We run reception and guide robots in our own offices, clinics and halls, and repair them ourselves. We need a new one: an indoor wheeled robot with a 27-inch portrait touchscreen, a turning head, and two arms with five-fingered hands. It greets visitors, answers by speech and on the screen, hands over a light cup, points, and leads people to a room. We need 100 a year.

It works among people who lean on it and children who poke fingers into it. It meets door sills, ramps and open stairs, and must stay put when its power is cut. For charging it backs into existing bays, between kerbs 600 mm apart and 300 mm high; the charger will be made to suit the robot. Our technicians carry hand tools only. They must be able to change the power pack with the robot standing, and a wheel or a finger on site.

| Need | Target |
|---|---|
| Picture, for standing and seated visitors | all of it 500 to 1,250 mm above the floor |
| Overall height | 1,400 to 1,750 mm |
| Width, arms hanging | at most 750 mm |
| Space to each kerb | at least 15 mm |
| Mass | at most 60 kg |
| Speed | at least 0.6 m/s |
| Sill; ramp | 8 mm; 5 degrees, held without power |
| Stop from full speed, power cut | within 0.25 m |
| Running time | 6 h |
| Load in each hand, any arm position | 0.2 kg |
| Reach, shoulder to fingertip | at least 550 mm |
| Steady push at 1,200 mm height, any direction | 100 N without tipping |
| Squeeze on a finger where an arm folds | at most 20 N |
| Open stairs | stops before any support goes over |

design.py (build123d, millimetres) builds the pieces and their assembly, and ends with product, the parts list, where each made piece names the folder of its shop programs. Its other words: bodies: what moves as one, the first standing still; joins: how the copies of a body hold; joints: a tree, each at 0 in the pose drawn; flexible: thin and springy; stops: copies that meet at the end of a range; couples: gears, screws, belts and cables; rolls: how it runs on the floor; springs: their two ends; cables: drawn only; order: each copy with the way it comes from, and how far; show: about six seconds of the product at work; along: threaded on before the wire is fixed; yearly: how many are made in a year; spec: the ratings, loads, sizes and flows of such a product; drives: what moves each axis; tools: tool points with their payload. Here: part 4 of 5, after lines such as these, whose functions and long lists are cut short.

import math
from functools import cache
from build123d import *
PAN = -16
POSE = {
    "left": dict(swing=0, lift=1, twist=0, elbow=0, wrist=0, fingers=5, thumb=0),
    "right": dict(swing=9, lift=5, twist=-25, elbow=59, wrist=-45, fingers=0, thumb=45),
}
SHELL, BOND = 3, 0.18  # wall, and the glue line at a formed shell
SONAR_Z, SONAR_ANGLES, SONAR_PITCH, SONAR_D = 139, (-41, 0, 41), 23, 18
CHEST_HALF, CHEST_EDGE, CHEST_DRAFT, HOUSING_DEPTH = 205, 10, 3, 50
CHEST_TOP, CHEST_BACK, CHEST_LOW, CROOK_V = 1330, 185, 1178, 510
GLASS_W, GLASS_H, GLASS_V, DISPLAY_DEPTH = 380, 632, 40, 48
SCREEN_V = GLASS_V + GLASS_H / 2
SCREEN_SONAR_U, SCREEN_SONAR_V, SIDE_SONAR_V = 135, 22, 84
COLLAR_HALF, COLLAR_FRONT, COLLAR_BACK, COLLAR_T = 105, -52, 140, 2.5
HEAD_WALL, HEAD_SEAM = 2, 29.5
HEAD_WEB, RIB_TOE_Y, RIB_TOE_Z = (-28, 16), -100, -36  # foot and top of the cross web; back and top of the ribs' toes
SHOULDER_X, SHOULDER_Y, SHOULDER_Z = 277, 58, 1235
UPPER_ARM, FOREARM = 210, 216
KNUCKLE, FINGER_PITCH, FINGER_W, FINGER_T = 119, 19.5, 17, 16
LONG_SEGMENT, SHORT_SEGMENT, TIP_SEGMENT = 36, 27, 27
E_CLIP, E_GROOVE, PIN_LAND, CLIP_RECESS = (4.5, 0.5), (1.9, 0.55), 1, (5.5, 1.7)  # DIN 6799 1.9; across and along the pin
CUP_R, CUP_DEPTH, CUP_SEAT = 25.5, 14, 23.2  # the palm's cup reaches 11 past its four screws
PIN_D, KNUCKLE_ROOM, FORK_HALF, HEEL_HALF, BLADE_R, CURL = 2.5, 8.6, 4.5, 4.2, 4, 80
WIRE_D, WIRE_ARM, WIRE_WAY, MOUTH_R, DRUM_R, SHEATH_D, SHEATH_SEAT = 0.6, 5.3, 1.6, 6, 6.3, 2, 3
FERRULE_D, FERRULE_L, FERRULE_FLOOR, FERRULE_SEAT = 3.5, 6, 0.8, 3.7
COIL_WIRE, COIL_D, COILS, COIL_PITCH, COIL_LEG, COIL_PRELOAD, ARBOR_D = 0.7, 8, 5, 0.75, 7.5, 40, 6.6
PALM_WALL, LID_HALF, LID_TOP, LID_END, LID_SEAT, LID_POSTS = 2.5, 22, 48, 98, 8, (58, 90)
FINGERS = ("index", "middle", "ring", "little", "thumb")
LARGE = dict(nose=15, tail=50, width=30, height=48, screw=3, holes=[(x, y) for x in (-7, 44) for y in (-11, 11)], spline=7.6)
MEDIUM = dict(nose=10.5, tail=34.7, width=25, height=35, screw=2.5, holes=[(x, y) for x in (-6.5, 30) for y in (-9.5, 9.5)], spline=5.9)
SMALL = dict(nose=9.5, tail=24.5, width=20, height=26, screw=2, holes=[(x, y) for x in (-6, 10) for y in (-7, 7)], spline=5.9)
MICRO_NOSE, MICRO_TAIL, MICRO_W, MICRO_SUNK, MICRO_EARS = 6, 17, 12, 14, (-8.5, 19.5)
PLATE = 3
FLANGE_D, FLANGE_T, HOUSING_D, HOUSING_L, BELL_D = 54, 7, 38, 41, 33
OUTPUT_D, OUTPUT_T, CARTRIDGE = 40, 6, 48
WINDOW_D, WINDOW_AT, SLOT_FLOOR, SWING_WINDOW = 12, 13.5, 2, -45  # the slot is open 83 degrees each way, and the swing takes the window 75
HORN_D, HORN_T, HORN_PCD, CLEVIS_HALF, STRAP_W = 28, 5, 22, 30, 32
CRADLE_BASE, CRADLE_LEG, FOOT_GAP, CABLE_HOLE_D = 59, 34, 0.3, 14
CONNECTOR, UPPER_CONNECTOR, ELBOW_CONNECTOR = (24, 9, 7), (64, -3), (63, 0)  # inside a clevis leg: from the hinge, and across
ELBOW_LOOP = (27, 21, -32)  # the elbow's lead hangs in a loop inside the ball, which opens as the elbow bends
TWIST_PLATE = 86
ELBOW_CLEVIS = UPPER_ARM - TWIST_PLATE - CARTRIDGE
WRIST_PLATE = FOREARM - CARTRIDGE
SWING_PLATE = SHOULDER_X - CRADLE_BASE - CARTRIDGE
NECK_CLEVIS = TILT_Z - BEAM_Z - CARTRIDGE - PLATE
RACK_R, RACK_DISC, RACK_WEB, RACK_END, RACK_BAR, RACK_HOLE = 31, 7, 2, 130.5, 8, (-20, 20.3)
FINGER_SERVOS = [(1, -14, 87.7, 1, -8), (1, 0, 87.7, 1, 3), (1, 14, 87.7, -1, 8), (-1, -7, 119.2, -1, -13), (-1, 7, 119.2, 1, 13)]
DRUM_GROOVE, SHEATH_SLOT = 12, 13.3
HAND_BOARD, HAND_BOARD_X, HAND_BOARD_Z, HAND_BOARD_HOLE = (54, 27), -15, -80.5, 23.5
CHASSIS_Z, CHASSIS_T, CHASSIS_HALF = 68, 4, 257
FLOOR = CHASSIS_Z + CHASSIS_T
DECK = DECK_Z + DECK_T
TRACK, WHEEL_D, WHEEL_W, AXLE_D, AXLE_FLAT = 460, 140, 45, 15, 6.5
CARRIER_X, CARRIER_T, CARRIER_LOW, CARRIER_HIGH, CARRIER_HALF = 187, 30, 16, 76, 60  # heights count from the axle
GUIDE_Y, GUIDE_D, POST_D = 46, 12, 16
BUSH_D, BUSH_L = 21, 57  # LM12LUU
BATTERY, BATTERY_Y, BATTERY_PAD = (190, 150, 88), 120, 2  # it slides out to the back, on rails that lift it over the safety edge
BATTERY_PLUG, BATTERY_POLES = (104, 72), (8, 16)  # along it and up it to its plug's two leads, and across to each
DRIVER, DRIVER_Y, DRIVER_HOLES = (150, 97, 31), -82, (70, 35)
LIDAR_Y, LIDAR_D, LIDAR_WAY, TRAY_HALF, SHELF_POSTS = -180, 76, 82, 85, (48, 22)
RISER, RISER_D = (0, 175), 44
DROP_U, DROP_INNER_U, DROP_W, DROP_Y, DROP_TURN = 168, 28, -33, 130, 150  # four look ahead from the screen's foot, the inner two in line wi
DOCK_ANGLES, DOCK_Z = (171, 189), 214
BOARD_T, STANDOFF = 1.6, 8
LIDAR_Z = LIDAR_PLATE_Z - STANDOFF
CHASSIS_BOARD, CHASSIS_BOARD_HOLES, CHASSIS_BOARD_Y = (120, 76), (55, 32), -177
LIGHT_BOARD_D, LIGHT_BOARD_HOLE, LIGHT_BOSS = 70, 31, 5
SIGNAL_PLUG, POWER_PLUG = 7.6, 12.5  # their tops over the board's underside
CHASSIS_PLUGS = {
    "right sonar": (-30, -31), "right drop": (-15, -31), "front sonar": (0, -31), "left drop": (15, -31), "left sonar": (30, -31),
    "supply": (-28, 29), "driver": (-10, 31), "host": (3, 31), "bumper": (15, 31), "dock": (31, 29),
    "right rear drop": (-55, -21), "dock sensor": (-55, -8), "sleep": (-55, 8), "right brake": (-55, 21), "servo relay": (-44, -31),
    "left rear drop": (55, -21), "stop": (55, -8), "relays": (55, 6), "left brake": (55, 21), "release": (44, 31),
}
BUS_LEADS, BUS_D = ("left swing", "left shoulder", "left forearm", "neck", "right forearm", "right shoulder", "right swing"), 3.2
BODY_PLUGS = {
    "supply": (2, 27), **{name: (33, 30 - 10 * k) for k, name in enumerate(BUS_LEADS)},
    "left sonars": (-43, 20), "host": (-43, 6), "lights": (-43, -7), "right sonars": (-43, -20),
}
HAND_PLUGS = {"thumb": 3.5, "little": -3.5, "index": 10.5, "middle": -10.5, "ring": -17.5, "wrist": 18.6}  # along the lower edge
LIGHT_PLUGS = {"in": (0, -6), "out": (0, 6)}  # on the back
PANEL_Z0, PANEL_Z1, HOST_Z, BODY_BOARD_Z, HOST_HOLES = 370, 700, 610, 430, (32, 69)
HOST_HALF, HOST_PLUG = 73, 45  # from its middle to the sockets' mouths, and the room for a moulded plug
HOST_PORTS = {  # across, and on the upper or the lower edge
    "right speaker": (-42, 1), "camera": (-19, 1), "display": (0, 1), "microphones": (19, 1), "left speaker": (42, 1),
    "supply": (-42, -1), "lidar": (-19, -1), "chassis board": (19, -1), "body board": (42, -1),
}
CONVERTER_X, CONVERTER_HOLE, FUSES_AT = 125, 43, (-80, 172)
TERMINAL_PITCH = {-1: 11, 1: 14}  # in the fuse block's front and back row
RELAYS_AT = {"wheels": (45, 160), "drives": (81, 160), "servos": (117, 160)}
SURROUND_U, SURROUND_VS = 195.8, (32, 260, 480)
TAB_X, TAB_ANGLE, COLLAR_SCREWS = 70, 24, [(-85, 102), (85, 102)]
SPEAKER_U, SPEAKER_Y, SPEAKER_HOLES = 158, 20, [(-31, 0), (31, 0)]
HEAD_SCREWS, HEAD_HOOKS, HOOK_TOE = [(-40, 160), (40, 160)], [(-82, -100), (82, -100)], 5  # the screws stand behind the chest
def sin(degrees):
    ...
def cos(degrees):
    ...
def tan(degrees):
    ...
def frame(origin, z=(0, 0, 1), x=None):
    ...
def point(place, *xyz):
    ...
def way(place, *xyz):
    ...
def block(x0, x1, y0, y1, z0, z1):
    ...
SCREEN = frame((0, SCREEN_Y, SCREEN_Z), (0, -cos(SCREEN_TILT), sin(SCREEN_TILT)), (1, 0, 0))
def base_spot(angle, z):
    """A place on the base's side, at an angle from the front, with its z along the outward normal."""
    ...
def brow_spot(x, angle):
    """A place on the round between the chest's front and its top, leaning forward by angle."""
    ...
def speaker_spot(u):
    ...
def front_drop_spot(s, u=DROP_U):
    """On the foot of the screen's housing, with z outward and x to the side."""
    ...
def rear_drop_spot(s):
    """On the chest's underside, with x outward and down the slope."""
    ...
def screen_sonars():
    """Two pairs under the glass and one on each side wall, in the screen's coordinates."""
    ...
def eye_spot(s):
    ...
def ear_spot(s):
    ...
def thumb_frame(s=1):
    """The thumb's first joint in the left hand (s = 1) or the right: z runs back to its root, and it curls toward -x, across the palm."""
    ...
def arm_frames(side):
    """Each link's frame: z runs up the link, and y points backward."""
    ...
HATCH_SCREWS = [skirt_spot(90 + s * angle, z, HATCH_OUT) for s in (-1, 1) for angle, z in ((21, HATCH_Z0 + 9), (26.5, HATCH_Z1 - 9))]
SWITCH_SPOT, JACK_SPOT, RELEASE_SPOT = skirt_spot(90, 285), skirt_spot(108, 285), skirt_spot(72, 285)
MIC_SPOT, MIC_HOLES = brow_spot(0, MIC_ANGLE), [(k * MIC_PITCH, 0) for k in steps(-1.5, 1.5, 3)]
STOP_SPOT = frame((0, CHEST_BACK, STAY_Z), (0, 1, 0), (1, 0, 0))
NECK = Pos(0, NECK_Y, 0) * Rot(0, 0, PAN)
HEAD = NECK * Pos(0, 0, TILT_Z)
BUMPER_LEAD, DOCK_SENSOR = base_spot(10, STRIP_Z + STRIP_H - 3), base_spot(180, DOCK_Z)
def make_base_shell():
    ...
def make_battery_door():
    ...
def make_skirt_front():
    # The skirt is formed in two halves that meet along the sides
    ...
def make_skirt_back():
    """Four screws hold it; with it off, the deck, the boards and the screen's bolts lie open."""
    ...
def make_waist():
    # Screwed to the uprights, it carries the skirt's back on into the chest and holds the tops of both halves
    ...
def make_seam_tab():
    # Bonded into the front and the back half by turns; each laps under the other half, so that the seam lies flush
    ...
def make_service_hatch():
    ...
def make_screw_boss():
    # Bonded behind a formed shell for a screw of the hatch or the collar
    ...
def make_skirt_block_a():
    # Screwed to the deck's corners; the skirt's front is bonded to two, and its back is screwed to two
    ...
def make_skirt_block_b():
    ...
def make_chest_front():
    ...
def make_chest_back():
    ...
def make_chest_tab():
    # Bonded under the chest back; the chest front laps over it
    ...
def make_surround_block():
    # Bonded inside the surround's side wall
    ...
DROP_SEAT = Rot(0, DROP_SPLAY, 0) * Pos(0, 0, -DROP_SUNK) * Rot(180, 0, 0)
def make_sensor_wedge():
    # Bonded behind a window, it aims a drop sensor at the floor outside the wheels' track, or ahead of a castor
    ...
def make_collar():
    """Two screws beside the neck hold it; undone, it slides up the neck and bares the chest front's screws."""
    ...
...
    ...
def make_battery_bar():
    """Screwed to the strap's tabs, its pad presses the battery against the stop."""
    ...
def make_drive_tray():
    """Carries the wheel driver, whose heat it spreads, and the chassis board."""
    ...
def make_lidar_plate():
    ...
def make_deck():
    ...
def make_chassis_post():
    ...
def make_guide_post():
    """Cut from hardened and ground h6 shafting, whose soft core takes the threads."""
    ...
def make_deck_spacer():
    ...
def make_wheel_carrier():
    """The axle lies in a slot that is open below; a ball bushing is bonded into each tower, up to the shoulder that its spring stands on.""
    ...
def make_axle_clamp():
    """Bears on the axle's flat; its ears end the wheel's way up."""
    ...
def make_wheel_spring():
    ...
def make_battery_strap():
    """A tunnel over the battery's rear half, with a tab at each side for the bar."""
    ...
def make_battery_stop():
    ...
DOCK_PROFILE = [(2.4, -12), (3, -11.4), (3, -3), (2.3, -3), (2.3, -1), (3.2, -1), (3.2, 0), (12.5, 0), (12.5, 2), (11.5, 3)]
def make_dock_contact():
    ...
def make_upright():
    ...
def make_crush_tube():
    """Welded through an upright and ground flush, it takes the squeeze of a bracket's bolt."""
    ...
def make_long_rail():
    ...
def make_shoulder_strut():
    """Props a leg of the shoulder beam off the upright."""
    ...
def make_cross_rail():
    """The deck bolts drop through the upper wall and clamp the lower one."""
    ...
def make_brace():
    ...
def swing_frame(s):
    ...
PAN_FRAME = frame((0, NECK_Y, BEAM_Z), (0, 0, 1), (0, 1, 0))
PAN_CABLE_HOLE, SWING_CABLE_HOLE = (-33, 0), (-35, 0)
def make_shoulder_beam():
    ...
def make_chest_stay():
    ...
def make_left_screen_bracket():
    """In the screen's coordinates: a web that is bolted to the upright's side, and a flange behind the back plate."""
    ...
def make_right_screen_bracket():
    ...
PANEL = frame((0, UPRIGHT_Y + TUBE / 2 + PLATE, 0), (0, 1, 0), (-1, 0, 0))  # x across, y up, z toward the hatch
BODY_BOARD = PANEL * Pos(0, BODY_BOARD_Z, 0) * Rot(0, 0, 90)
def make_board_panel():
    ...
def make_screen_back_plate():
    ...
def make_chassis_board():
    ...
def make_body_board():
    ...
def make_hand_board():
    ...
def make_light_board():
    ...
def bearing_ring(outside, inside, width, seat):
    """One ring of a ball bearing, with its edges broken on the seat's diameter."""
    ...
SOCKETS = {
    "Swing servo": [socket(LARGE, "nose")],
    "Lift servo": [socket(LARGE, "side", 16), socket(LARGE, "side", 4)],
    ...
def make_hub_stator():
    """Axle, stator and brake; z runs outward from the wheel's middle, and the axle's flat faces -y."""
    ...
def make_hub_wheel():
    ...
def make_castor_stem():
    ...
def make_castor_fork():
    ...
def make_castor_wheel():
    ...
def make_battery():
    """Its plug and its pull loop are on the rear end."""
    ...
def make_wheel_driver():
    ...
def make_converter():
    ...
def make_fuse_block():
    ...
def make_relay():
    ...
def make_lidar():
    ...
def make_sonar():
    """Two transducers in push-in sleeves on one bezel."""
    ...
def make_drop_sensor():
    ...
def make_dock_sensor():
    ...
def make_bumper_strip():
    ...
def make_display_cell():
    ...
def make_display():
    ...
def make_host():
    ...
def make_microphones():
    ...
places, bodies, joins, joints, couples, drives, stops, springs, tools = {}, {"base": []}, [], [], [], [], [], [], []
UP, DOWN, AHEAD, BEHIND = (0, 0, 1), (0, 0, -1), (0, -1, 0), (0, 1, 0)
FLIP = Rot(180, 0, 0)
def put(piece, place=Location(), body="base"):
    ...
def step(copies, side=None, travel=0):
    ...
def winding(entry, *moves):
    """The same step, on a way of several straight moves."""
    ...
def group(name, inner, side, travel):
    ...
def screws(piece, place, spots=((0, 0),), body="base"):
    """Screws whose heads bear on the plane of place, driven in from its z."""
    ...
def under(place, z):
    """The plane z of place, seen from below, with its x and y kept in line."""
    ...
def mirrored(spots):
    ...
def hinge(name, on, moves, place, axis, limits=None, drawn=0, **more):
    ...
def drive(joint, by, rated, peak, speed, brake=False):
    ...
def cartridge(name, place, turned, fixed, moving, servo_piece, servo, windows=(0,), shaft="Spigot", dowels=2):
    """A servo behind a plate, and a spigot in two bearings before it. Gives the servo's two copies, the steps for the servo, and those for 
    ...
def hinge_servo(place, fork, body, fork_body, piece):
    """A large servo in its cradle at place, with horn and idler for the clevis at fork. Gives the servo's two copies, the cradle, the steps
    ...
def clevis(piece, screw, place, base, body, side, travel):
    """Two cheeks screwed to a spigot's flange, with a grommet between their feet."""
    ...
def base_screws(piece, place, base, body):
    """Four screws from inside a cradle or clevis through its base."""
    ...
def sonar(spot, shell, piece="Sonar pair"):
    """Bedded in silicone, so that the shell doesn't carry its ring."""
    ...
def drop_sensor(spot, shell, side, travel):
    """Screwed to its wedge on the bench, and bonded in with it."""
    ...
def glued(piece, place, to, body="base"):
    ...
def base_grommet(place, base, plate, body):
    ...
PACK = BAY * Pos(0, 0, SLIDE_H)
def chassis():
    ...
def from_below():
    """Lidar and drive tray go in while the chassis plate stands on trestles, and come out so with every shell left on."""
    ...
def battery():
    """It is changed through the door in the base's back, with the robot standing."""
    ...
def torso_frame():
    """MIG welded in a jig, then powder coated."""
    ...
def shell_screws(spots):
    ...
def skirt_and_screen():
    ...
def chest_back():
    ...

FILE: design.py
def chest_front():
    shell, inward = put("Chest front", SCREEN), way(SCREEN, 0, 0, -1)
    blocks = [glued("Surround block", SCREEN * Pos(0, v, 0) * Rot(0, 0, a), shell) for a in (0, 180) for v in SURROUND_VS]
    inner = [step(shell), step(blocks, inward, 35), step(glued("Microphone array", MIC_SPOT * Pos(0, 0, -SHELL), shell), inward, 50)]
    inner += [sonar(SCREEN * spot, shell) for spot in screen_sonars()]
    inner += [entry for s in (-1, 1) for u in (DROP_U, DROP_INNER_U) for entry in drop_sensor(front_drop_spot(s, u), shell, inward, 35)]
    order = group("chest front", inner, -inward, 70)
    order += [winding(screws("Tapping screw 2.9x9.5", under(SCREEN, -HOUSING_DEPTH), [(s * SURROUND_U, -v) for v in SURROUND_VS]), inward * 11, (s * 150, 0, 0)) for s in (-1, 1)]
    order += [screws("Countersunk screw 3x12", brow_spot(0, TAB_ANGLE) * Pos(0, 0, -0.3), [(-TAB_X, 0), (TAB_X, 0)]), step(put("Collar"), UP, 60)]
    return order + [screws("Countersunk screw 3.5x16", Pos(0, 0, CHEST_TOP + COLLAR_T - 0.3), COLLAR_SCREWS)]


TILT_SERVO, TILT_FORK = HEAD * frame((0, 0, 0), (1, 0, 0), AHEAD), HEAD * frame((0, 0, 0), (1, 0, 0), DOWN)
PAN_SPIGOT = PAN_FRAME * Rot(0, 0, PAN)


def light_board(spot):
    return HEAD * spot * Pos(0, 0, -HEAD_WALL - LIGHT_BOSS - BOARD_T)


def head():
    order = [step(put("Neck sleeve", NECK, "neck"), UP, 15), *clevis("Neck cheek", "Cap screw M3x12", TILT_FORK, NECK_CLEVIS, "neck", UP, 80)]
    pair, cradle, fit, close = hinge_servo(TILT_SERVO, TILT_FORK, "head", "neck", "Hinge servo")
    hinge("head tilt", "neck", "head", HEAD, (1, 0, 0), (-15, 15))
    drive("head tilt", pair, 2, 6, 45)

    def lights(spot):
        inward = way(HEAD * spot, 0, 0, -1)
        return [step(put("Light board", light_board(spot), "head"), inward, 12), screws("Tapping screw 2.2x6.5", light_board(spot) * FLIP, LIGHT_HOLES, "head")]

    lower, upper = put("Head lower", HEAD, "head"), put("Head upper", HEAD, "head")
    inner = [step(lower), step(glued("Neck guard", HEAD, lower, "head"), DOWN, 20), *lights(eye_spot(-1)), *lights(eye_spot(1)), step(cradle, UP, 50), base_screws("Tapping screw 2.9x9.5", TILT_SERVO, CRADLE_BASE, "head"), *fit]
    order += group("head lower", inner, UP, 110) + close
    camera = HEAD * BROW * Pos(0, 0, -HEAD_WALL - CAMERA_BOSS)
    inserts = [put("Insert M3", HEAD * under(Pos(x, y, 0), HEAD_SEAM), "head") for x, y in HEAD_SCREWS]
    joins.extend([insert, upper, "press"] for insert in inserts)  # knurled and set hot
    inner = [step(upper), step(inserts, DOWN, 6), *lights(ear_spot(-1)), *lights(ear_spot(1)), step(put("Camera", camera, "head"), way(camera, 0, 0, -1), 15),
             screws("Tapping screw 2.2x6.5", under(camera, -BOARD_T), CAMERA_HOLES, "head"), step(glued("Brow window", HEAD * BROW, upper, "head"), way(camera, 0, 0, 1), 60)]
    bench, hook_on = group("head upper", inner, UP, 40)
    order += [bench, winding(hook_on, way(HEAD, 0, 1, 0) * (HOOK_TOE + 0.5), (0, 0, 40)), {**screws("Cap screw M3x8", under(HEAD, HEAD_SEAM - 4), mirrored(HEAD_SCREWS), "head"), "travel": 75}]
    visor = glued("Visor", HEAD, lower, "head")
    order.append(step(visor, way(HEAD, 0, -1, 0), 320))
    for spot, rim, middle in [(eye_spot(s), "Eye ring", "Pupil") for s in (-1, 1)] + [(ear_spot(s), "Ear ring", "Ear disc") for s in (-1, 1)]:
        lens = glued(rim, HEAD * spot, visor, "head")
        order += [step(lens, way(HEAD * spot, 0, 0, 1), 5), step(glued(middle, HEAD * spot, lens, "head"), way(HEAD * spot, 0, 0, 1), 5)]
    return order


def finger_frames(side, finger):
    """The hand's seat for a finger, then each of its segments as (piece, frame, length)."""
    s, hand, pose = (1 if side == "left" else -1), arm_frames(side)[4], POSE[side]
    if finger == "thumb":
        seat, chain = hand * thumb_frame(s), [("Long segment", LONG_SEGMENT, pose["thumb"]), ("Fingertip", TIP_SEGMENT, pose["thumb"])]
    else:
        seat = hand * Pos(0, FINGER_YS[FINGERS.index(finger)], -KNUCKLE) * Rot(0, 0, 180 * (s < 0))
        first = ("Short segment", SHORT_SEGMENT) if finger == "little" else ("Long segment", LONG_SEGMENT)
        chain = [(*first, pose["fingers"]), ("Short segment", SHORT_SEGMENT, pose["fingers"]), ("Fingertip", TIP_SEGMENT, pose["fingers"])]
    segments, at = [], seat
    for piece, length, curl in chain:
        at = at * Rot(0, curl, 0)
        segments.append((piece, at, length))
        at = at * Pos(0, 0, -length)
    return seat, segments


def wire_pull(curl):
    """What a knuckle takes up of the closing wire, which lies on the flare of one mouth and runs straight to that of the next."""
    r, z = MOUTH_R + WIRE_D / 2, KNUCKLE_ROOM + MOUTH_R * sin(CURL / 2)
    return 2 * (z * (1 - cos(curl / 2)) + (WIRE_ARM + r) * sin(curl / 2) - r * math.radians(curl / 2))


# One wire curls all knuckles of a finger against like springs, so evenly until one meets its load
SERVO_OF = {"index": 0, "middle": 1, "ring": 2, "thumb": 3, "little": 4}


def finger_servo(forearm, finger):
    side, y, depth, *_ = FINGER_SERVOS[SERVO_OF[finger]]
    return forearm * frame((side * RACK_WEB, y, -depth), (side, 0, 0), UP)


def rack_seat(finger):
    """The floor that a sheath's ferrule stands on in the forearm, with z down the sheath."""
    side, *_, anchor = FINGER_SERVOS[SERVO_OF[finger]]
    return Pos(side * (RACK_WEB + DRUM_GROOVE), anchor, SHEATH_SEAT - RACK_END - RACK_BAR) * FLIP


def clipped_pin(piece, side):
    """With a clip off, the pin pushes out and frees its fingers."""
    s, body = (1 if side == "left" else -1), side + " hand"
    middle, length = palm_pins(s)[piece]
    place = arm_frames(side)[4] * middle
    pin = put(piece, place, body)
    clips = [put("E-clip", end * Pos(0, 0, length / 2 - PIN_LAND - E_GROOVE[1]), body) for end in (place, place * FLIP)]
    joins.extend([clip, pin, "snap"] for clip in clips)
    return [step(pin, way(place, 0, 0, 1), length + 2), step(clips, way(place, 1, 0, 0), 12)]


def hand_and_servos(side):
    """Steps that fit the finger servos into the rack, and those that build the hand."""
    forearm, hand = arm_frames(side)[3:]
    body, palm_body_name = side + " forearm", side + " hand"
    palm = put(side.capitalize() + " palm", hand, palm_body_name)
    s, servos, inner = (1 if side == "left" else -1), [], [step(palm)]
    for finger in FINGERS:  # the ferrules go in through the lid's opening
        seat = hand * ferrule_seat(finger, s)
        free = point(seat, 0, 0, THUMB_BORE - 3)
        opening = point(hand, 0, 10 if finger in ("ring", "little") else -10, -sum(LID_POSTS) / 2)
        inner.append(winding(step(glued("Ferrule", seat * Pos(0, 0, BOND), palm, palm_body_name)), free - seat.position, opening - free, way(hand, s, 0, 0) * 25))
    for finger in FINGERS:
        name, at = f"{side} {finger}", finger_servo(forearm, finger)
        pair = put("Finger servo", at, body), put("Finger servo drum", at, name + " drum")
        servos += [step(pair[0], way(at, 0, 0, 1), 32), screws("Tapping screw 2.2x6.5", at * Pos(0, 0, 2), [(x, 0) for x in MICRO_EARS], body), step(pair[1], way(at, 0, 0, 1), 20)]
        seat, segments = finger_frames(side, finger)
        drawn = POSE[side]["thumb" if finger == "thumb" else "fingers"]
        holder, on, chain, before = palm, palm_body_name, [], seat
        for k, (piece, place, length) in enumerate(segments):
            moves, joint = f"{name} segment {k + 1}", f"{name} knuckle {k + 1}" if k else name
            copy = put(piece, place, moves)
            coil = put("Curled knuckle spring", before, moves) if name == "right thumb" else put("Knuckle spring", before * Rot(0, drawn / 2, 0), moves)
            hinge(joint, on, moves, place, BEHIND, (0, CURL), drawn)
            stops.append({"joint": joint, "at": -drawn, "between": [copy, holder]})
            springs.append({"copy": coil, "from": [on, list(point(before, COIL_D / 2, 0, COIL_LEG))], "to": [moves, list(point(place, COIL_D / 2, COILS * COIL_PITCH, -COIL_LEG))]})
            sprung = [step(copy), winding(step(coil), way(place, -1, 0, 0) * 0.3, way(place, 0, 1, 0) * 10)]
            if k:
                couples.append({"follows": joint, "drive": name, "ratio": 1, "cable": True})
            if k or finger == "thumb":
                pin = [step(glued("Pin 2.5x16", place * frame((0, -8, 0), BEHIND), holder, on), way(place, 0, -s, 0), 18)] if k else clipped_pin("Thumb pin", side)
                sprung = group(moves, sprung, way(place, 0, 0, -1), 15) + pin
            holder, on, chain, before = copy, moves, chain + sprung, place * Pos(0, 0, -length)
        inner += chain if finger == "thumb" else group(name, chain, way(segments[0][1], 0, 0, -1), 15)
        hinge(name + " drum", body, name + " drum", at, UP)
        web_side, _, _, leaves, _ = FINGER_SERVOS[SERVO_OF[finger]]
        turns = math.degrees(len(segments) * wire_pull(CURL) / DRUM_R) / CURL
        couples.append({"follows": name + " drum", "drive": name, "ratio": web_side * leaves * round(turns, 1), "cable": True})
        drive(name, pair, 0.13, 0.4, 80)
    inner += clipped_pin("Knuckle pin", side)
    tools.append({"on": palm, "at": list(point(hand, -30 * s, 0, -95)), "payload_kg": 0.2})
    fit = group(side + " hand", inner, way(hand, 0, 0, -1), CUP_DEPTH + 4)
    fit += [screws("Button screw M3x8", hand * seat, body=palm_body_name) for seat in CUP_SCREWS]
    back = hand * Rot(0, 0, 180 * (side == "right"))
    return servos, fit + [step(put("Palm lid", back, palm_body_name), way(back, 1, 0, 0), 15), {**screws("Tapping screw 2.2x6.5", back * LID * Pos(0, 0, 2), LID_HOLES, palm_body_name), "travel": 15}]


def arm_mounts(side):
    """Frames of the arm's hardware; the right shoulder is the left one turned half round."""
    shoulder, upper, twist, forearm, hand = arm_frames(side)
    s = 1 if side == "left" else -1
    half = Rot(0, 0, 180 * (s < 0))
    return dict(
        cap=shoulder * half, upper=upper * half,
        swing=swing_frame(s), swing_shaft=shoulder * frame((-s * (CRADLE_BASE + CARTRIDGE), 0, 0), (s, 0, 0), BEHIND if s > 0 else DOWN),
        lift=shoulder * half * frame((0, 0, 0), AHEAD, (-1, 0, 0)), lift_fork=upper * half * frame((0, 0, 0), AHEAD, DOWN),
        twist=under(upper * half, -TWIST_PLATE), twist_spigot=under(twist * half, -TWIST_PLATE),
        elbow=forearm * frame((0, 0, 0), (1, 0, 0), DOWN), elbow_fork=twist * frame((0, 0, -UPPER_ARM), (1, 0, 0), UP),
        wrist=forearm * WRIST, wrist_spigot=under(hand, CARTRIDGE),
        upper_connector=upper * half * frame((UPPER_CONNECTOR[1], -CLEVIS_HALF, -UPPER_CONNECTOR[0]), BEHIND, (-1, 0, 0)),
        elbow_connector=twist * frame((CLEVIS_HALF, ELBOW_CONNECTOR[1], ELBOW_CONNECTOR[0] - UPPER_ARM), (-1, 0, 0), BEHIND),
        board=forearm * frame((HAND_BOARD_X, 0, HAND_BOARD_Z), (-1, 0, 0), AHEAD),
    )

def arm(side):
    """Gives the steps for the swing servo, those for its cartridge, and those that hang the arm on it."""
    s, pose, at = (1 if side == "left" else -1), POSE[side], arm_mounts(side)
    shoulder, upper, twist, forearm, hand = arm_frames(side)
    b_shoulder, b_upper, b_elbow, b_fore, b_hand = (f"{side} {link}" for link in ("shoulder", "upper arm", "elbow fork", "forearm", "hand"))
    outward, down_upper, down_fore = (s, 0, 0), way(upper, 0, 0, -1), way(forearm, 0, 0, -1)

    swing, swing_servo, swing_cartridge = cartridge(side + " swing", at["swing"], at["swing_shaft"], "base", b_shoulder, "Swing servo", LARGE, [SWING_WINDOW], "Swing shaft")
    lift, cradle, fit, close = hinge_servo(at["lift"], at["lift_fork"], b_shoulder, b_upper, "Lift servo")
    order = [step(cradle, outward, 10), base_screws("Cap screw M3x8", at["lift"], CRADLE_BASE, b_shoulder), base_grommet(at["lift"], CRADLE_BASE, cradle, b_shoulder)]
    order += [*fit, step(put("Shoulder cap", at["cap"], b_shoulder), outward, 90)]
    order.append(screws("Button screw M3x8", under(at["cap"], -CAP_SCREW_SEAT), [(CAP_SCREW_X, 0)], b_shoulder))
    order[-1]["travel"] = 30

    turn, servo, rest = cartridge(side + " twist", at["twist"], at["twist_spigot"], b_upper, b_elbow, "Twist servo", MEDIUM, dowels=4)
    inner = [step(put("Shoulder cheek A", at["lift_fork"], b_upper)), servo[0], step(put("Shoulder cheek B", at["lift_fork"], b_upper), way(at["lift_fork"], 0, 0, -1), 10)]
    fork = clevis("Elbow cheek", "Cap screw M3x8", at["elbow_fork"], ELBOW_CLEVIS, b_elbow, down_upper, 10)
    inner += [servo[1], *rest, *fork]
    for place, first, body in ((at["upper_connector"], inner[0], b_upper), (at["elbow_connector"], fork[0], b_elbow)):
        inner.append(winding(step(glued("Arm connector", place, first["put"][0], body)), way(place, 0, 0, 1) * 2, way(place, -1, 0, 0) * 50))
    order += group(side + " upper arm", inner, down_upper, 65) + close
    covers = []
    for piece, y in (("Shoulder cover A", -1), ("Shoulder cover B", 1)):
        covers.append(put(piece, at["upper"], b_upper))
        order.append(step(covers[-1], way(at["upper"], 0, y, 0), 60))
        order.append(screws("Button screw M3x16", at["upper"] * frame((0, y * (FLANGE_D / 2 + 10), COVER_SCREW_Z), (0, y, 0)), body=b_upper))
    sleeve = put("Twist sleeve", at["upper"], b_upper)
    joins.extend([sleeve, cover, "snap"] for cover in covers)
    order.append(step(sleeve, down_upper, 150))

    roll, servo, rest = cartridge(side + " wrist", at["wrist"], at["wrist_spigot"], b_fore, b_hand, "Wrist servo", SMALL, [0, 180])
    servo[0] = winding(servo[0], -down_fore * 8, way(forearm, 0, 1, 0) * 45)
    elbow, cradle, fit, close = hinge_servo(at["elbow"], at["elbow_fork"], b_fore, b_elbow, "Hinge servo")
    finger_servos, hand_steps = hand_and_servos(side)
    rack = put("Servo rack", forearm, b_fore)
    ferrules = [winding(step(glued("Ferrule", forearm * rack_seat(finger), rack, b_fore)), down_fore * FERRULE_L, way(forearm, FINGER_SERVOS[SERVO_OF[finger]][0], 0, 0) * 25) for finger in FINGERS]
    inner = [step(rack), *ferrules, *servo, *rest, *finger_servos, step(put("Hand board", at["board"], b_fore), way(forearm, -1, 0, 0), 20),
             screws("Tapping screw 2.2x6.5", at["board"] * Pos(0, 0, BOARD_T), [(-HAND_BOARD_HOLE, 0), (HAND_BOARD_HOLE, 0)], b_fore),
             step(cradle, -down_fore, 10), base_screws("Tapping screw 2.9x9.5", at["elbow"], CRADLE_BASE, b_fore), *fit, *hand_steps]
    halves = [forearm * Rot(0, 0, a) for a in (0, 180)]
    inner += [step(put("Forearm cover", half * Rot(0, -BED_SKEW, 0), b_fore), way(half, 0, -1, 0), 75) for half in halves]
    for half in halves:
        inner += [screws(piece, half * frame((t * (seat + 2.5), 0, z), (t, 0, 0)), body=b_fore) for piece, (t, seat, z) in zip(("Tapping screw 2.9x9.5", "Button screw M3x8"), FOREARM_LUGS)]
    order += group(side + " forearm", inner, down_fore, 70) + close
    cheeks = twist * Pos(0, 0, -UPPER_ARM) * Rot(0, 180, 0)
    for piece, t in (("Elbow cover A", 1), ("Elbow cover B", -1)):
        off, aside = way(cheeks, t, 0, 0), [way(twist, 0, 1, -0.7) * 80, (0, 100, -65), (0, 200, 0)]
        order.append(winding(step(put(piece, cheeks, b_elbow)), off * 37, *aside))
        order.append(winding(screws("Button screw M3x8", cheeks * frame((t * (CLEVIS_HALF + PLATE + 4), 0, -ELBOW_SCREW), (t, 0, 0)), body=b_elbow), off * 18, *aside))

    for name, on, moves, place, axis, limits, by, rated, peak, speed in (
        ("swing", "base", b_shoulder, Pos(s * (SWING_PLATE + 31), SHOULDER_Y, SHOULDER_Z), (-1, 0, 0), (-30, 120), swing, 5, 10, 75),
        ("lift", b_shoulder, b_upper, shoulder, (0, -s, 0), (0, 80), lift, 5, 10, 75),
        ("twist", b_upper, b_elbow, upper * Pos(0, 0, -TWIST_PLATE - 31), UP, (-60, 60), turn, 2, 6, 90),
        ("elbow", b_elbow, b_fore, forearm, (-1, 0, 0), (0, 100), elbow, 2, 6, 90),
        ("wrist", b_fore, b_hand, forearm * Pos(0, 0, -WRIST_PLATE - 31), UP, (-80, 80), roll, 0.35, 1, 120),
    ):
        hinge(f"{side} {name}", on, moves, place, axis, limits, pose[name])
        drive(f"{side} {name}", by, rated, peak, speed)
    return swing_servo, swing_cartridge, order


def whole_robot():
    order, wheels = chassis()
    order += torso_frame()
    pan, pan_servo, pan_cartridge = cartridge("pan", PAN_FRAME, PAN_SPIGOT, "base", "neck", "Twist servo", MEDIUM)
    hinge("head pan", "base", "neck", PAN_FRAME * Pos(0, 0, 31), UP, (-60, 60), PAN)
    drive("head pan", pan, 2, 6, 60)
    left, right = arm("left"), arm("right")
    order += pan_servo + left[0] + right[0] + skirt_and_screen() + chest_back() + pan_cartridge + left[1] + right[1] + chest_front() + head() + left[2] + right[2]
    order.append(step(put("Service hatch"), BEHIND, 100))
    return order + shell_screws(HATCH_SCREWS) + wheels + from_below() + battery()


order = whole_robot()


# ---------------------------------------------------------------- cables
# Rails
#   24 V  battery, 25 Ah -> 50 A fuse -> 100 A main switch -> fuse block, in 6 mm2; 28 A with all at its rating, 40 A at the wheels' peak. It is charged at 2 A
#         through a 3 A fuse, from the socket or the dock, with the main switch off too. The dock feeds through a diode, so its contacts are never live
#   24 V  drive relay, 60 A -> 30 A fuse -> wheel relay -> wheel driver, in 4 mm2; 8.3 A rated, 21 A at peak
#                           -> 25 A fuse -> servo converter, in 4 mm2; 16.3 A at most
#   24 V  chassis board, 2 A fuse -> stop button -> relay coils and wheel brakes; it makes 5 V, 1 A for its controller and sensors
#   12 V  logic converter, 10 A behind a 5 A fuse -> host and display; they stay on at a stop. The host gives 5 V on USB. On the dock, or with a tenth of
#         the charge left, the chassis board opens the relays and puts this converter to sleep; the battery is full in 13 to 14 hours
#   12 V  servo converter, 30 A -> servo relay -> body board -> a fuse for each of seven bus leads, and 5 V, 1 A for its controller and sonars
#   6 V   each hand board, 2 x 5 A behind a 5 A fuse -> three finger servos on one converter, and two with the wrist servo on the other
# Motors, sensors and outputs
#   2 hub motors with encoders: wheel driver, a lead through each axle; the driver hangs on the chassis board by RS-485, and slows them at 1.2 m/s2.
#     The board's tilt sensor takes 0.07 m/s off the speed for each degree of downhill, so that the brakes alone stop the robot within 0.25 m; the host slows it likewise before a ramp on its map.
#     Within 0.5 m of what lidar or sonars see, the robot creeps at 0.07 m/s, from which it stops in 7 mm, inside the safety edge's 9
#   2 spring-applied wheel brakes: chassis board, a second lead through each axle. Without current they stop it in 0.20 m, and hold it on 7 degrees
#   brake release: one pole lifts the brakes from the charge fuse, so past main switch, stop button and controller, or from the charger if the battery is
#     flat. The other is their return, and shorts the safety edge, so that the wheels can't be driven meanwhile
#   stop button, two channels: chassis board. One contact feeds the drive relay and the brakes, the other the wheel relay, the servo relay and the precharge.
#     The board reads both, tests the relays for a welded contact as it opens them, and stays off after a stop until it is reset on the screen
#   servo relay: when it drops, its break contact shorts the servos' rail. Their motors then brake through the drivers' diodes, and a level arm sinks in 2 s
#   safety edge: pressed, cut or unplugged, it drops the wheel relay and the brakes through a comparator, without the controller; the arms stay powered and hold
#   swing, lift, twist, elbow, pan and tilt servos, each with its own driver and encoder: bus leads of 3 x 0.5 mm2 with 8 A plugs, from the body board.
#     Swing, 3 A on a 4 A fuse; lift and on to twist, 4.5 A on 5 A; elbow and on to the hand board, 5.5 A on 6.3 A; pan and on to tilt, 3 A on 4 A.
#     Under 25 degrees of lift and over 80 of elbow, the servo closes with no more than 0.6 N m beyond the arm's weight, 15 N in the crook, and backs off
#   wrist and finger servos, likewise: a lead each from the hand board
#   3 base sonars, 6 drop sensors, dock sensor and dock contacts: chassis board; each inner drop sensor in front is chained to the outer one beside it
#   4 screen sonars, in two chains, and 4 light boards, in one: body board
#   lidar, camera, microphones, touch display, both loudspeakers and both control boards: host, a socket each
# A cable holds all the cores of its run. Bus leads are crimped on the bench, and their 8 x 4 plugs pass the shafts' 11 mm windows, one beside the other's lead.
# The hand board is plugged before the elbow's cradle goes on; an arm unplugs under the shoulder covers, and a forearm under the elbow covers.
# Each cable is tied down at both ends, and is longer than its way: by 40 mm at a joint, and by 150 mm to the drive tray, lidar, wheels, screen and skirt,
# so that they come out before they are unplugged; ties and loops are left out
WORLD = Location()
RED, BLACK, GREY = "red rubber", "black rubber", "grey rubber"


def leg(body, place, *spots):
    return [(body, point(place, *spot)) for spot in spots]


def fixed(*spots):
    return leg("base", WORLD, *spots)


def cable(d, finish, run):
    """Straight runs between corners; each corner is rounded to four diameters, or as far as its runs allow."""
    spots = [spot for _, spot in run]
    runs = [b - a for a, b in zip(spots, spots[1:])]
    wants = [0, *(4 * d * tan(a.get_angle(b) / 2) for a, b in zip(runs, runs[1:])), 0]
    shares = [min(1, 0.98 * line.length / (a + b or 1)) for line, a, b in zip(runs, wants, wants[1:])]
    stations = [(run[0][0], spots[0], runs[0])]
    for k in range(1, len(runs)):
        cut = wants[k] * min(shares[k - 1], shares[k])
        ends = [(run[k][0], spots[k] - runs[k - 1].normalized() * cut, runs[k - 1]), (run[k][0], spots[k] + runs[k].normalized() * cut, runs[k])]
        stations += ends if cut > 0.2 else [(run[k][0], spots[k], runs[k])]
    stations.append((run[-1][0], spots[-1], runs[-1]))
    return {"d": d, "finish": finish, "through": [[body, list(spot), list(line.normalized())] for body, spot, line in stations]}


def outlet(body, mouth, length):
    """From a socket's mouth straight out."""
    return leg(body, mouth, (0, 0, 0), (0, 0, length))


def chassis_plug(name, rise):
    x, y = CHASSIS_PLUGS[name]
    top = POWER_PLUG if name in ("supply", "dock") else SIGNAL_PLUG
    return fixed((x, CHASSIS_BOARD_Y + y, CHASSIS_Z + STANDOFF + top), (x, CHASSIS_BOARD_Y + y, rise))


def body_plug(name, out):
    top = POWER_PLUG if name in ("supply", *BUS_LEADS) else SIGNAL_PLUG
    return leg("base", BODY_BOARD, (*BODY_PLUGS[name], STANDOFF + top), (*BODY_PLUGS[name], out))


def host_port(name):
    """From a socket of the host straight out, past its plug."""
    x, end = HOST_PORTS[name]
    return leg("base", PANEL, *((-x, HOST_Z + end * out, STANDOFF + 7) for out in (HOST_HALF, HOST_HALF + HOST_PLUG + 12)))


def fuse_terminal(column, row, rise):
    x, y = FUSES_AT[0] + TERMINAL_PITCH[row] * column, FUSES_AT[1] + 15 * row
    return fixed((x, y, DECK + 20), (x, y, rise))


def relay_terminal(relay, i, j, rise):
    x, y = about(RELAYS_AT[relay], [(8 * i, 8 * j)])[0]
    return fixed((x, y, DECK + 30), (x, y, rise))


def converter_terminal(x, rise):
    return fixed((x, 37, DECK + 12), (x, 78, DECK + 12), (x, 78, rise))


def riser(x, y, start, end):
    return fixed((RISER[0] + x, RISER[1] + y, start), (RISER[0] + x, RISER[1] + y, end))


def trunk(x, y, top):
    """Up past the host, and on behind the uprights."""
    return fixed((x, y, 760), (x, y - 30, 880), (x, y - 30, top))


def to_chassis(name, x, y, start, low):
    """Down the riser and over the battery to a plug of the chassis board."""
    across, along = CHASSIS_PLUGS[name]
    return riser(x, y, start, low) + fixed((across / 2 + x / 2, -20, low)) + chassis_plug(name, low - 12 - along / 4)[::-1]


def power_cables():
    wheel_z, (along, top) = WHEEL_D / 2, BATTERY_PLUG
    stud = lambda s, out: leg("base", SWITCH_SPOT, (s * 28, 0, -25), (s * out, 0, -25))
    poles = [leg("base", PACK, (along, across, top), (along, across, top + 32)) for across in BATTERY_POLES]
    runs = [
        (5, RED, poles[0] + riser(-7, 12, 184, 302) + fuse_terminal(1, 1, 302)[::-1]),
        (5, BLACK, poles[1] + riser(-13, 8, 184, 292) + fuse_terminal(2, 1, 292)[::-1]),
        (5, RED, fuse_terminal(0, 1, 286) + stud(1, 52)[::-1]),
        (5, RED, stud(-1, 52) + fixed((52, 212, 322), (-94, 205, 322)) + fuse_terminal(-1, 1, 295)[::-1]),
        (3.5, BLACK, fuse_terminal(-2, 1, 283) + leg("base", JACK_SPOT, (22, 0, -11), (3.25, 0, -11))),
        (7, RED, fuse_terminal(1.5, -1, 345) + fixed((0, 148, 345)) + relay_terminal("drives", 0, -1, 345)[::-1]),
        (7, RED, relay_terminal("drives", 0, 0, 368) + fixed((0, 140, 368)) + fuse_terminal(0.5, -1, 368)[::-1]),  # feeds the wheels' and the servos' blades
        (6, RED, fuse_terminal(-0.5, -1, 300) + fixed((-30, 112, 300)) + relay_terminal("wheels", -1, -1, 300)[::-1]),
        (6, RED, relay_terminal("wheels", 1, -1, 303) + riser(15, -5, 303, 178) + fixed((24, 10, 178), (24, 10, 125), (24, -8, FLOOR + 14), (24, DRIVER_Y + DRIVER[1] / 2, FLOOR + 14))),
        (6, RED, fuse_terminal(-1.5, -1, 312) + fixed((-40, 98, 312)) + converter_terminal(CONVERTER_X - 18, 312)[::-1]),
        (7, RED, converter_terminal(CONVERTER_X + 18, 310) + relay_terminal("servos", 1, -1, 310)[::-1]),
        (7, RED, relay_terminal("servos", 0, 0, 340) + fixed((70, 150, 400)) + body_plug("supply", 72)[::-1]),
        (5, RED, fuse_terminal(-2.5, -1, 305) + converter_terminal(18 - CONVERTER_X, 305)[::-1]),
        (4, RED, converter_terminal(-CONVERTER_X - 18, 330) + fixed((-85, 100, 440)) + host_port("supply")[::-1]),
        (4, RED, converter_terminal(-CONVERTER_X - 30, 345) + fixed((-85, 20, 450), (-12, 20, 720)) + leg("base", SCREEN, (-12, SCREEN_V, -120), (-12, SCREEN_V, -DISPLAY_DEPTH))),
        (4.5, RED, fuse_terminal(2.5, -1, 310) + to_chassis("supply", -16, -2, 310, 177)),
        (2, GREY, converter_terminal(-CONVERTER_X, 318) + to_chassis("sleep", -13, -11, 318, 183)),
        (3.5, BLACK, leg("base", STOP_SPOT, (0, 0, -42), (0, 0, -88)) + trunk(9, 128, 1150)[::-1] + fixed((9, 128, 560)) + to_chassis("stop", 6, -4, 400, 184)),
        (3.5, BLACK, leg("base", RELEASE_SPOT, (0, 0, -32), (0, 0, -52)) + to_chassis("release", 12, 12, 272, 174)),
        (3, BLACK, relay_terminal("drives", -1, 1, 322) + to_chassis("relays", 10, 2, 322, 182)),
        (3, BLACK, relay_terminal("wheels", 0, 1, 313) + to_chassis("relays", 16, 4, 313, 186)),
        (2.5, BLACK, relay_terminal("servos", -1, 1, 331) + to_chassis("servo relay", 0, 0, 331, 181)),
    ]
    for side, s in (("left", 1), ("right", -1)):
        end = CARRIER_X - CARRIER_T / 2 - 2
        motor, brake = (leg(side + " carrier", WORLD, (s * end, y, wheel_z), (s * (end - out), y, wheel_z)) for out, y in ((22, -1.5), (18, 3)))
        runs.append((5, BLACK, motor + fixed((s * 142, -14, 118), (s * 125, -60, 122), (s * 100, DRIVER_Y, FLOOR + 14), (s * (DRIVER[0] / 2 - 12), DRIVER_Y, FLOOR + 14))))
        runs.append((3, BLACK, brake + fixed((s * 146, 0, 130), (s * 110, -100, 130)) + chassis_plug(side + " brake", 130)[::-1]))
    return runs


def base_cables():
    runs = [(3, GREY, chassis_plug("driver", 125) + fixed((-10, DRIVER_Y - 40, 125), (-10, DRIVER_Y - 40, CHASSIS_Z + DRIVER[2] - 6)))]
    for name, angle in zip(("right sonar", "front sonar", "left sonar"), SONAR_ANGLES):
        runs.append((3, GREY, chassis_plug(name, SONAR_Z - 4) + leg("base", base_spot(angle, SONAR_Z), (SONAR_PITCH / 2, 0, -30), (SONAR_PITCH / 2, 0, -12))))
    for side, s in (("left", 1), ("right", -1)):
        front, rear = (leg("base", spot(s) * DROP_SEAT, (0, 0, 12), (0, 0, 32)) for spot in (front_drop_spot, rear_drop_spot))
        runs.append((2, GREY, leg("base", front_drop_spot(s, DROP_INNER_U) * DROP_SEAT, (0, 0, 12), (0, 0, 24)) + leg("base", front_drop_spot(s) * DROP_SEAT, (-6, 0, 24), (-6, 0, 12))))
        over_plate = leg("base", SCREEN, (s * 157, 80, -42), (s * 157, 661, -42), (s * 22, 661, -42), (s * 22, 661, -80))
        runs.append((2.5, GREY, front + over_plate + fixed((s * 22, 25, 860), (s * 22, 25, 356)) + to_chassis(side + " drop", s * 4, 4, 356, 177)))
        runs.append((2.5, GREY, rear + fixed((s * 110, 108, 1175), (s * 36, 84, 1150), (s * 36, 84, 880), (s * 36, 122, 760), (s * 36, 135, 560)) + to_chassis(side + " rear drop", s * 2, -17, 400, 186)))
    for angle, x in zip(DOCK_ANGLES, (6, -2)):
        runs.append((2.5, RED, leg("base", base_spot(angle, DOCK_Z), (0, 0, DOCK_PROFILE[0][1]), (0, 0, -24)) + to_chassis("dock", x, 17, DOCK_Z - 2, 173)))
    runs.append((3, GREY, leg("base", DOCK_SENSOR, (0, 0, -12), (0, 0, -24)) + to_chassis("dock sensor", 1, 11, DOCK_Z + 3, 175)))
    runs.append((2, GREY, chassis_plug("bumper", 118) + fixed((40, -245, 118)) + leg("base", BUMPER_LEAD, (0, 0, -9), (0, 0, 0))))
    runs.append((3.5, GREY, host_port("chassis board") + fixed((19, 150, 480)) + to_chassis("host", 5, -12, 400, 187)))
    runs.append((3.5, GREY, leg("base", Pos(0, LIDAR_Y, 0), (*LIDAR_LEAD, LIDAR_Z), (*LIDAR_LEAD, 170)) + fixed((-6, -100, 170), (-6, -20, 187)) + riser(-5, -12, 187, 400) + fixed((-19, 150, 480)) + host_port("lidar")[::-1]))
    return runs


def torso_cables():
    runs = [
        (3, GREY, body_plug("host", 40) + fixed((42, 113, 460)) + host_port("body board")[::-1]),
        (5, BLACK, host_port("display") + leg("base", SCREEN, (0, SCREEN_V, -120), (0, SCREEN_V, -DISPLAY_DEPTH))),
        (3, GREY, host_port("microphones") + fixed((14, 78, 800), (14, 78, 1170)) + leg("base", MIC_SPOT, (14, 0, -50), (14, 0, -SHELL - 4))),
    ]
    for side, s in (("left", 1), ("right", -1)):
        runs.append((2.5, GREY, host_port(side + " speaker") + fixed((s * 24, 80, 800), (s * 24, 80, 1147), (s * 125, 70, 1147)) + leg("base", speaker_spot(s * SPEAKER_U), (0, 0, -70), (0, 0, -SHELL - 24))))
        low, flank = (SCREEN * spot for spot in screen_sonars()[s > 0::2])
        up = leg("base", SCREEN, (s * 165, SIDE_SONAR_V + 60, -36), (s * 165, 655, -36), (s * 30, 655, -36), (s * 30, 655, -80))
        tail = lambda spot, x: leg("base", spot, (x * SONAR_PITCH / 2, 0, -12), (x * SONAR_PITCH / 2, 0, -27))
        runs.append((3, GREY, body_plug(side + " sonars", 52) + fixed((s * 30, 125, 470), (s * 30, 125, 770), (s * 30, 20, 860)) + up[::-1] + tail(flank, 1)[::-1]))
        runs.append((3, GREY, tail(flank, -1) + tail(low, s)[::-1]))
    return runs


def through_spigot(body, shaft, window, aside=(0, -1), outside=35.5):
    """From outside a housing's slot in through the spigot's window, to the middle of its bore. Aside is across the window, and up."""
    across, up = aside
    return leg(body, shaft * Rot(0, 0, window), (-outside, across, WINDOW_AT + up), (-up, across, WINDOW_AT + up))


def arm_cables(side):
    s, at = (1 if side == "left" else -1), arm_mounts(side)
    shoulder, upper, twist, forearm, hand = arm_frames(side)
    b_shoulder, b_upper, b_elbow, b_fore = (f"{side} {link}" for link in ("shoulder", "upper arm", "elbow fork", "forearm"))
    swing, turn = (at[name] * Pos(0, 0, -PLATE) * SOCKETS[piece][0] for name, piece in (("swing", "Swing servo"), ("twist", "Twist servo")))
    lift, elbow = ([at[name] * Pos(0, 0, LARGE["height"] / 2) * mouth for mouth in SOCKETS[piece]] for name, piece in (("lift", "Lift servo"), ("elbow", "Hinge servo")))
    fork = twist * Pos(0, 0, -UPPER_ARM)

    def into_cap(name, x, lane):
        hole = (SWING_CABLE_HOLE[0] - lane, 0)
        run = body_plug(f"{side} {name}", 45) + trunk(s * x, 118, 1190 - x) + fixed((s * 95, 92, 1210 - x)) + leg("base", at["swing"], (*hole, -85), (*hole, WINDOW_AT + lane - 1.5))
        return run + through_spigot(b_shoulder, at["swing_shaft"], SWING_WINDOW, (0, lane - 2), 26) + leg(b_shoulder, at["cap"], *((along, lane, z) for along, z in ((-65.5, 3.2), (-52.1, 3.2), (-52.1, -26))))

    def under_cheek(y):
        """Out of the cap near the lift's axis, and down the edge of a clevis leg."""
        return leg(b_shoulder, at["cap"], (25, y * 6, -26)) + leg(b_upper, at["upper"], (29, y * 13, 3), (18.5, y * 31.8, -6), (18, y * 31.8, -44))

    def coupled(body, place, end):
        return leg(body, place, *((end * (CONNECTOR[0] / 2 + out), 0, CONNECTOR[2] / 2) for out in (0, 11)))

    twist_way = leg(b_upper, at["upper"], (-35, 6, -76)) + through_spigot(b_elbow, at["twist_spigot"], 0) + leg(b_elbow, fork, (0, 0, 57), (6, -25, 58))
    leads = [
        body_plug(side + " swing", 45) + trunk(s * 27, 118, 1163) + fixed((s * 85, 92, 1183), (s * 100, 88, 1266)) + outlet("base", swing, 18)[::-1],
        into_cap("shoulder", 22, BUS_D / 2) + outlet(b_shoulder, lift[0], 14)[::-1],
        outlet(b_shoulder, lift[1], 14) + under_cheek(1) + leg(b_upper, at["upper"], (21, 22, -62), (-4, 19, -77), (-26, 9, -78)) + outlet(b_upper, turn, 12)[::-1],
        into_cap("forearm", 17, -BUS_D / 2) + under_cheek(-1) + coupled(b_upper, at["upper_connector"], -1)[::-1],
        coupled(b_upper, at["upper_connector"], 1) + twist_way + coupled(b_elbow, at["elbow_connector"], -1)[::-1],
        coupled(b_elbow, at["elbow_connector"], 1) + leg(b_elbow, fork, (32, 20, 42), ELBOW_LOOP) + outlet(b_fore, elbow[1], 16)[::-1],
        outlet(b_fore, elbow[0], 12) + leg(b_fore, forearm, (*RACK_HOLE, -48), (*RACK_HOLE, HAND_BOARD_Z + HAND_BOARD[1] / 2)),
    ]
    runs = [(BUS_D, BLACK, lead) for lead in leads]
    edge, x = HAND_BOARD_Z - HAND_BOARD[1] / 2, HAND_BOARD_X - BOARD_T - 1.5
    for finger in FINGERS:
        web_side, y, depth, *_ = FINGER_SERVOS[SERVO_OF[finger]]
        start = -HAND_PLUGS[finger]
        ends = [(x, start, edge - 5.5), (-9, y, edge - 5.5), (-9, y, -depth - MICRO_NOSE)] if web_side > 0 else [(x, start, edge - 12), (-RACK_WEB - 7, y, edge - 12)]
        runs.append((1.2, BLACK, leg(b_fore, forearm, (x, start, edge), *ends)))
    wrist = at["wrist"] * Pos(0, 0, -PLATE) * SOCKETS["Wrist servo"][0]
    runs.append((2, BLACK, leg(b_fore, forearm, (x - 1, -HAND_PLUGS["wrist"], edge), (x - 1, -HAND_PLUGS["wrist"], -120), (-22, -15, -146), (-11, -15.5, -147)) + outlet(b_fore, wrist, 10)[::-1]))
    return runs


def finger_wires(side):
    """A nylon-coated 7 x 7 stainless wire closes each finger. Its sheath, a close-wound stainless coil lined with PTFE, takes the thrust between a ferrule in the rack and one in the palm."""
    # The wire lies once round its drum, whose zero is set to take up the slack; that turn and the sheath's spare length in the palm are left out
    s, hand, forearm = (1 if side == "left" else -1), arm_frames(side)[4], arm_frames(side)[3]
    b_fore, b_hand, runs = side + " forearm", side + " hand", []
    for finger, lane in zip(FINGERS, (-1, 0, 1, 0.5, -0.5)):
        name, (web_side, y, depth, leaves, anchor) = f"{side} {finger}", FINGER_SERVOS[SERVO_OF[finger]]
        seat, segments = finger_frames(side, finger)
        x, across, window = web_side * (RACK_WEB + DRUM_GROOVE), lane * (SHEATH_D + 0.1), CARTRIDGE - WINDOW_AT
        stands = lambda body, floor: leg(body, floor, (0, 0, FERRULE_FLOOR), (0, 0, FERRULE_L + 2))
        sheath = stands(b_fore, forearm * rack_seat(finger)) + leg(b_fore, forearm, (web_side * SHEATH_SLOT, across, 5 - WRIST_PLATE), (web_side * SHEATH_SLOT, across, -WRIST_PLATE - 1))
        sheath += leg(b_hand, hand, (web_side * SHEATH_SLOT, across, window + 5), (web_side * 2.5, across, window - 6), (web_side * 2.5, across, -22))
        hollow = (s * THUMB_WIRE[0], *THUMB_WIRE[1:]) if finger == "thumb" else (-s * WIRE_ARM, 0.6 * FINGER_YS[FINGERS.index(finger)], -LID_TOP)
        sheath += leg(b_hand, hand, hollow) + stands(b_hand, hand * ferrule_seat(finger, s))[::-1]
        knee = KNUCKLE_ROOM + 2.5
        wire = leg(name + " drum", forearm, (x, y + leaves * DRUM_R, -depth)) + leg(b_fore, forearm, (x, anchor, 1 - RACK_END)) + sheath + leg(b_hand, seat, (-WIRE_ARM, 0, knee))
        for k, (piece, place, length) in enumerate(segments, 1):
            wire += leg(f"{name} segment {k}", place, (-WIRE_ARM, 0, -knee), (-WIRE_ARM, 0, -CRIMP_AT if piece == "Fingertip" else knee - length))
        runs += [(WIRE_D, "steel", wire), (SHEATH_D, "stainless steel", sheath)]
    return runs


def head_cables():
    pan = [PAN_FRAME * Pos(0, 0, -PLATE) * mouth for mouth in SOCKETS["Twist servo"]]
    tilt = TILT_SERVO * Pos(0, 0, LARGE["height"] / 2) * SOCKETS["Hinge servo"][0]

    def neck(across, up):
        x, y = PAN_CABLE_HOLE[0] - up - 1, PAN_CABLE_HOLE[1] + 1.2 * across + 2
        through_beam = leg("base", PAN_FRAME, (x, y, -29), (x, y, WINDOW_AT + up))
        return through_beam + leg("neck", PAN_SPIGOT, (-16, across, WINDOW_AT + up)) + through_spigot("neck", PAN_SPIGOT, 0, (across, up))[1:] + leg("neck", PAN_SPIGOT, (-up, across, CARTRIDGE + 25))

    def light(spot, plug):
        return leg("head", light_board(spot), (*LIGHT_PLUGS[plug], BOARD_T - SIGNAL_PLUG), (*LIGHT_PLUGS[plug], -24))

    chain = [ear_spot(1), ear_spot(-1), eye_spot(-1), eye_spot(1)]
    behind = lambda x: leg("neck", HEAD, (x, 28, -45)) + leg("head", HEAD, (x, 30, 20))
    return [
        (BUS_D, BLACK, body_plug("neck", 45) + trunk(0, 118, 1160) + fixed((-8, 14, 1215)) + outlet("base", pan[1], 32)[::-1]),
        (BUS_D, BLACK, leg("base", pan[0], (0, 0, 0)) + neck(-1.6, -1.2) + outlet("head", tilt, 30)[::-1]),
        (3, GREY, host_port("camera") + fixed((-14, 78, 800), (-14, 78, 1150), (-3, 28, 1205)) + neck(1.6, -1.2) + behind(6) + leg("head", HEAD * BROW, (0, 0, -70), (0, 0, -HEAD_WALL - CAMERA_BOSS - 6))),
        (2, GREY, body_plug("lights", 52) + trunk(-9, 125, 1150) + fixed((0, 24, 1190)) + neck(0, 1.8) + behind(-6) + light(chain[0], "in")[::-1]),
        *((2, GREY, light(a, "out") + leg("head", HEAD, *via) + light(b, "in")[::-1]) for a, b, via in zip(chain, chain[1:], ([(0, 110, 50)], [(-62, -CRADLE_BASE, HEAD_WEB[1] + 6)], []))),
    ]


cables = [cable(*run) for run in power_cables() + base_cables() + torso_cables() + head_cables() + [run for side in POSE for run in arm_cables(side) + finger_wires(side)]]


def copies(piece, shape):
    return [place * shape for place in places[piece]]


if __name__ == "__main__":
    assembly = Compound(children=[
        *copies("Base shell", make_base_shell()),  # Base shell
        *copies("Skirt front", make_skirt_front()),  # Skirt front
        *copies("Skirt back", make_skirt_back()),  # Skirt back
        *copies("Service hatch", make_service_hatch()),  # Service hatch
        *copies("Chest front", make_chest_front()),  # Chest front
        *copies("Chest back", make_chest_back()),  # Chest back
        *copies("Skirt block A", make_skirt_block_a()),  # Skirt block A
        *copies("Skirt block B", make_skirt_block_b()),  # Skirt block B
        *copies("Waist", make_waist()),  # Waist
        *copies("Seam tab", make_seam_tab()),  # Seam tab
        *copies("Screw boss", make_screw_boss()),  # Screw boss
        *copies("Chest tab", make_chest_tab()),  # Chest tab
        *copies("Surround block", make_surround_block()),  # Surround block
        *copies("Sensor wedge", make_sensor_wedge()),  # Sensor wedge
        *copies("Collar", make_collar()),  # Collar
        *copies("Lidar tray", make_lidar_tray()),  # Lidar tray
        *copies("Lidar shelf", make_lidar_shelf()),  # Lidar shelf

        *copies("Drive tray", make_drive_tray()),  # Drive tray
        *copies("Battery door", make_battery_door()),  # Battery door
        *copies("Neck sleeve", make_neck_sleeve()),  # Neck sleeve
        *copies("Neck guard", make_neck_guard()),  # Neck guard
        *copies("Head lower", make_head_lower()),  # Head lower
        *copies("Head upper", make_head_upper()),  # Head upper
        *copies("Visor", make_visor()),  # Visor
        *copies("Brow window", make_brow_window()),  # Brow window
        *copies("Eye ring", make_eye_ring()),  # Eye ring
        *copies("Pupil", make_pupil()),  # Pupil
        *copies("Ear ring", make_ear_ring()),  # Ear ring
        *copies("Ear disc", make_ear_disc()),  # Ear disc
        *copies("Shoulder cap", make_shoulder_cap()),  # Shoulder cap
        *copies("Shoulder cover A", make_shoulder_cover_a()),  # Shoulder cover A
        *copies("Shoulder cover B", make_shoulder_cover_b()),  # Shoulder cover B
        *copies("Twist sleeve", make_twist_sleeve()),  # Twist sleeve
        *copies("Elbow cover A", make_elbow_cover_a()),  # Elbow cover A
        *copies("Elbow cover B", make_elbow_cover_b()),  # Elbow cover B
        *copies("Forearm cover", make_forearm_cover()),  # Forearm cover
        *copies("Left palm", make_left_palm()),  # Left palm
        *copies("Right palm", make_right_palm()),  # Right palm
        *copies("Palm lid", make_palm_lid()),  # Palm lid
        *copies("Long segment", make_long_segment()),  # Long segment
        *copies("Short segment", make_short_segment()),  # Short segment
        *copies("Fingertip", make_fingertip()),  # Fingertip
        *copies("Servo rack", make_servo_rack()),  # Servo rack
        *copies("Knuckle pin", make_knuckle_pin()),  # Knuckle pin
        *copies("Knuckle spring", make_knuckle_spring()),  # Knuckle spring
        *copies("Curled knuckle spring", make_curled_knuckle_spring()),  # Curled knuckle spring
        *copies("Bearing housing", make_bearing_housing()),  # Bearing housing
        *copies("Beam housing", make_beam_housing()),  # Beam housing
        *copies("Swing shaft", make_swing_shaft()),  # Swing shaft
        *copies("Spigot", make_spigot()),  # Spigot
        *copies("Idler cup", make_idler_cup()),  # Idler cup
        *copies("Servo cradle", make_servo_cradle()),  # Servo cradle
        *copies("Shoulder cheek A", make_shoulder_cheek_a()),  # Shoulder cheek A
        *copies("Shoulder cheek B", make_shoulder_cheek_b()),  # Shoulder cheek B
        *copies("Elbow cheek", make_elbow_cheek()),  # Elbow cheek
        *copies("Neck cheek", make_neck_cheek()),  # Neck cheek
        *copies("Chassis plate", make_chassis_plate()),  # Chassis plate
        *copies("Lidar plate", make_lidar_plate()),  # Lidar plate
        *copies("Deck", make_deck()),  # Deck
        *copies("Chassis post", make_chassis_post()),  # Chassis post
        *copies("Guide post", make_guide_post()),  # Guide post
        *copies("Deck spacer", make_deck_spacer()),  # Deck spacer
        *copies("Wheel carrier", make_wheel_carrier()),  # Wheel carrier
        *copies("Wheel spring", make_wheel_spring()),  # Wheel spring
        *copies("Battery strap", make_battery_strap()),  # Battery strap
        *copies("Battery stop", make_battery_stop()),  # Battery stop
        *copies("Dock contact", make_dock_contact()),  # Dock contact
        *copies("Cross rail", make_cross_rail()),  # Cross rail
        *copies("Long rail", make_long_rail()),  # Long rail
        *copies("Upright", make_upright()),  # Upright
        *copies("Crush tube", make_crush_tube()),  # Crush tube
        *copies("Brace", make_brace()),  # Brace
        *copies("Shoulder strut", make_shoulder_strut()),  # Shoulder strut
        *copies("Shoulder beam", make_shoulder_beam()),  # Shoulder beam
        *copies("Chest stay", make_chest_stay()),  # Chest stay
        *copies("Left screen bracket", make_left_screen_bracket()),  # Left screen bracket
        *copies("Right screen bracket", make_right_screen_bracket()),  # Right screen bracket
        *copies("Board panel", make_board_panel()),  # Board panel
        *copies("Screen back plate", make_screen_back_plate()),  # Screen back plate
        *copies("Chassis board", make_chassis_board()),  # Chassis board
        *copies("Body board", make_body_board()),  # Body board
        *copies("Hand board", make_hand_board()),  # Hand board
        *copies("Light board", make_light_board()),  # Light board
        *copies("Axle clamp", make_axle_clamp()),  # Axle clamp
        *copies("Battery rail", make_battery_rail()),  # Battery rail
        *copies("Battery bar", make_battery_bar()),  # Battery bar
        *copies("Thumb pin", make_thumb_pin()),  # Thumb pin
        *copies("Hub motor stator", make_hub_stator()),  # Hub motor stator
        *copies("Hub motor wheel", make_hub_wheel()),  # Hub motor wheel
        *copies("Guide bush", bearing_ring(BUSH_D, GUIDE_D + 0.05, BUSH_L, BUSH_D)),  # Guide bush
        *copies("Castor stem", make_castor_stem()),  # Castor stem
        *copies("Castor fork", make_castor_fork()),  # Castor fork
        *copies("Castor wheel", make_castor_wheel()),  # Castor wheel
        *copies("Battery", make_battery()),  # Battery
        *copies("Battery pad", block(-70, 70, -10, 10, 0, BATTERY_PAD + 1)),  # Battery pad
        *copies("Wheel driver", make_wheel_driver()),  # Wheel driver
        *copies("Servo converter", make_converter()),  # Servo converter
        *copies("Logic converter", make_converter()),  # Logic converter
        *copies("Fuse block", make_fuse_block()),  # Fuse block
        *copies("Stop relay", make_relay()),  # Stop relay
        *copies("Lidar", make_lidar()),  # Lidar
        *copies("Sonar pair", make_sonar()),  # Sonar pair
        *copies("Drop sensor", make_drop_sensor()),  # Drop sensor
        *copies("Dock sensor", make_dock_sensor()),  # Dock sensor
        *copies("Bumper strip", make_bumper_strip()),  # Bumper strip
        *copies("Display", make_display()),  # Display
        *copies("Display cell", make_display_cell()),  # Display cell
        *copies("Host", make_host()),  # Host
        *copies("Microphone array", make_microphones()),  # Microphone array
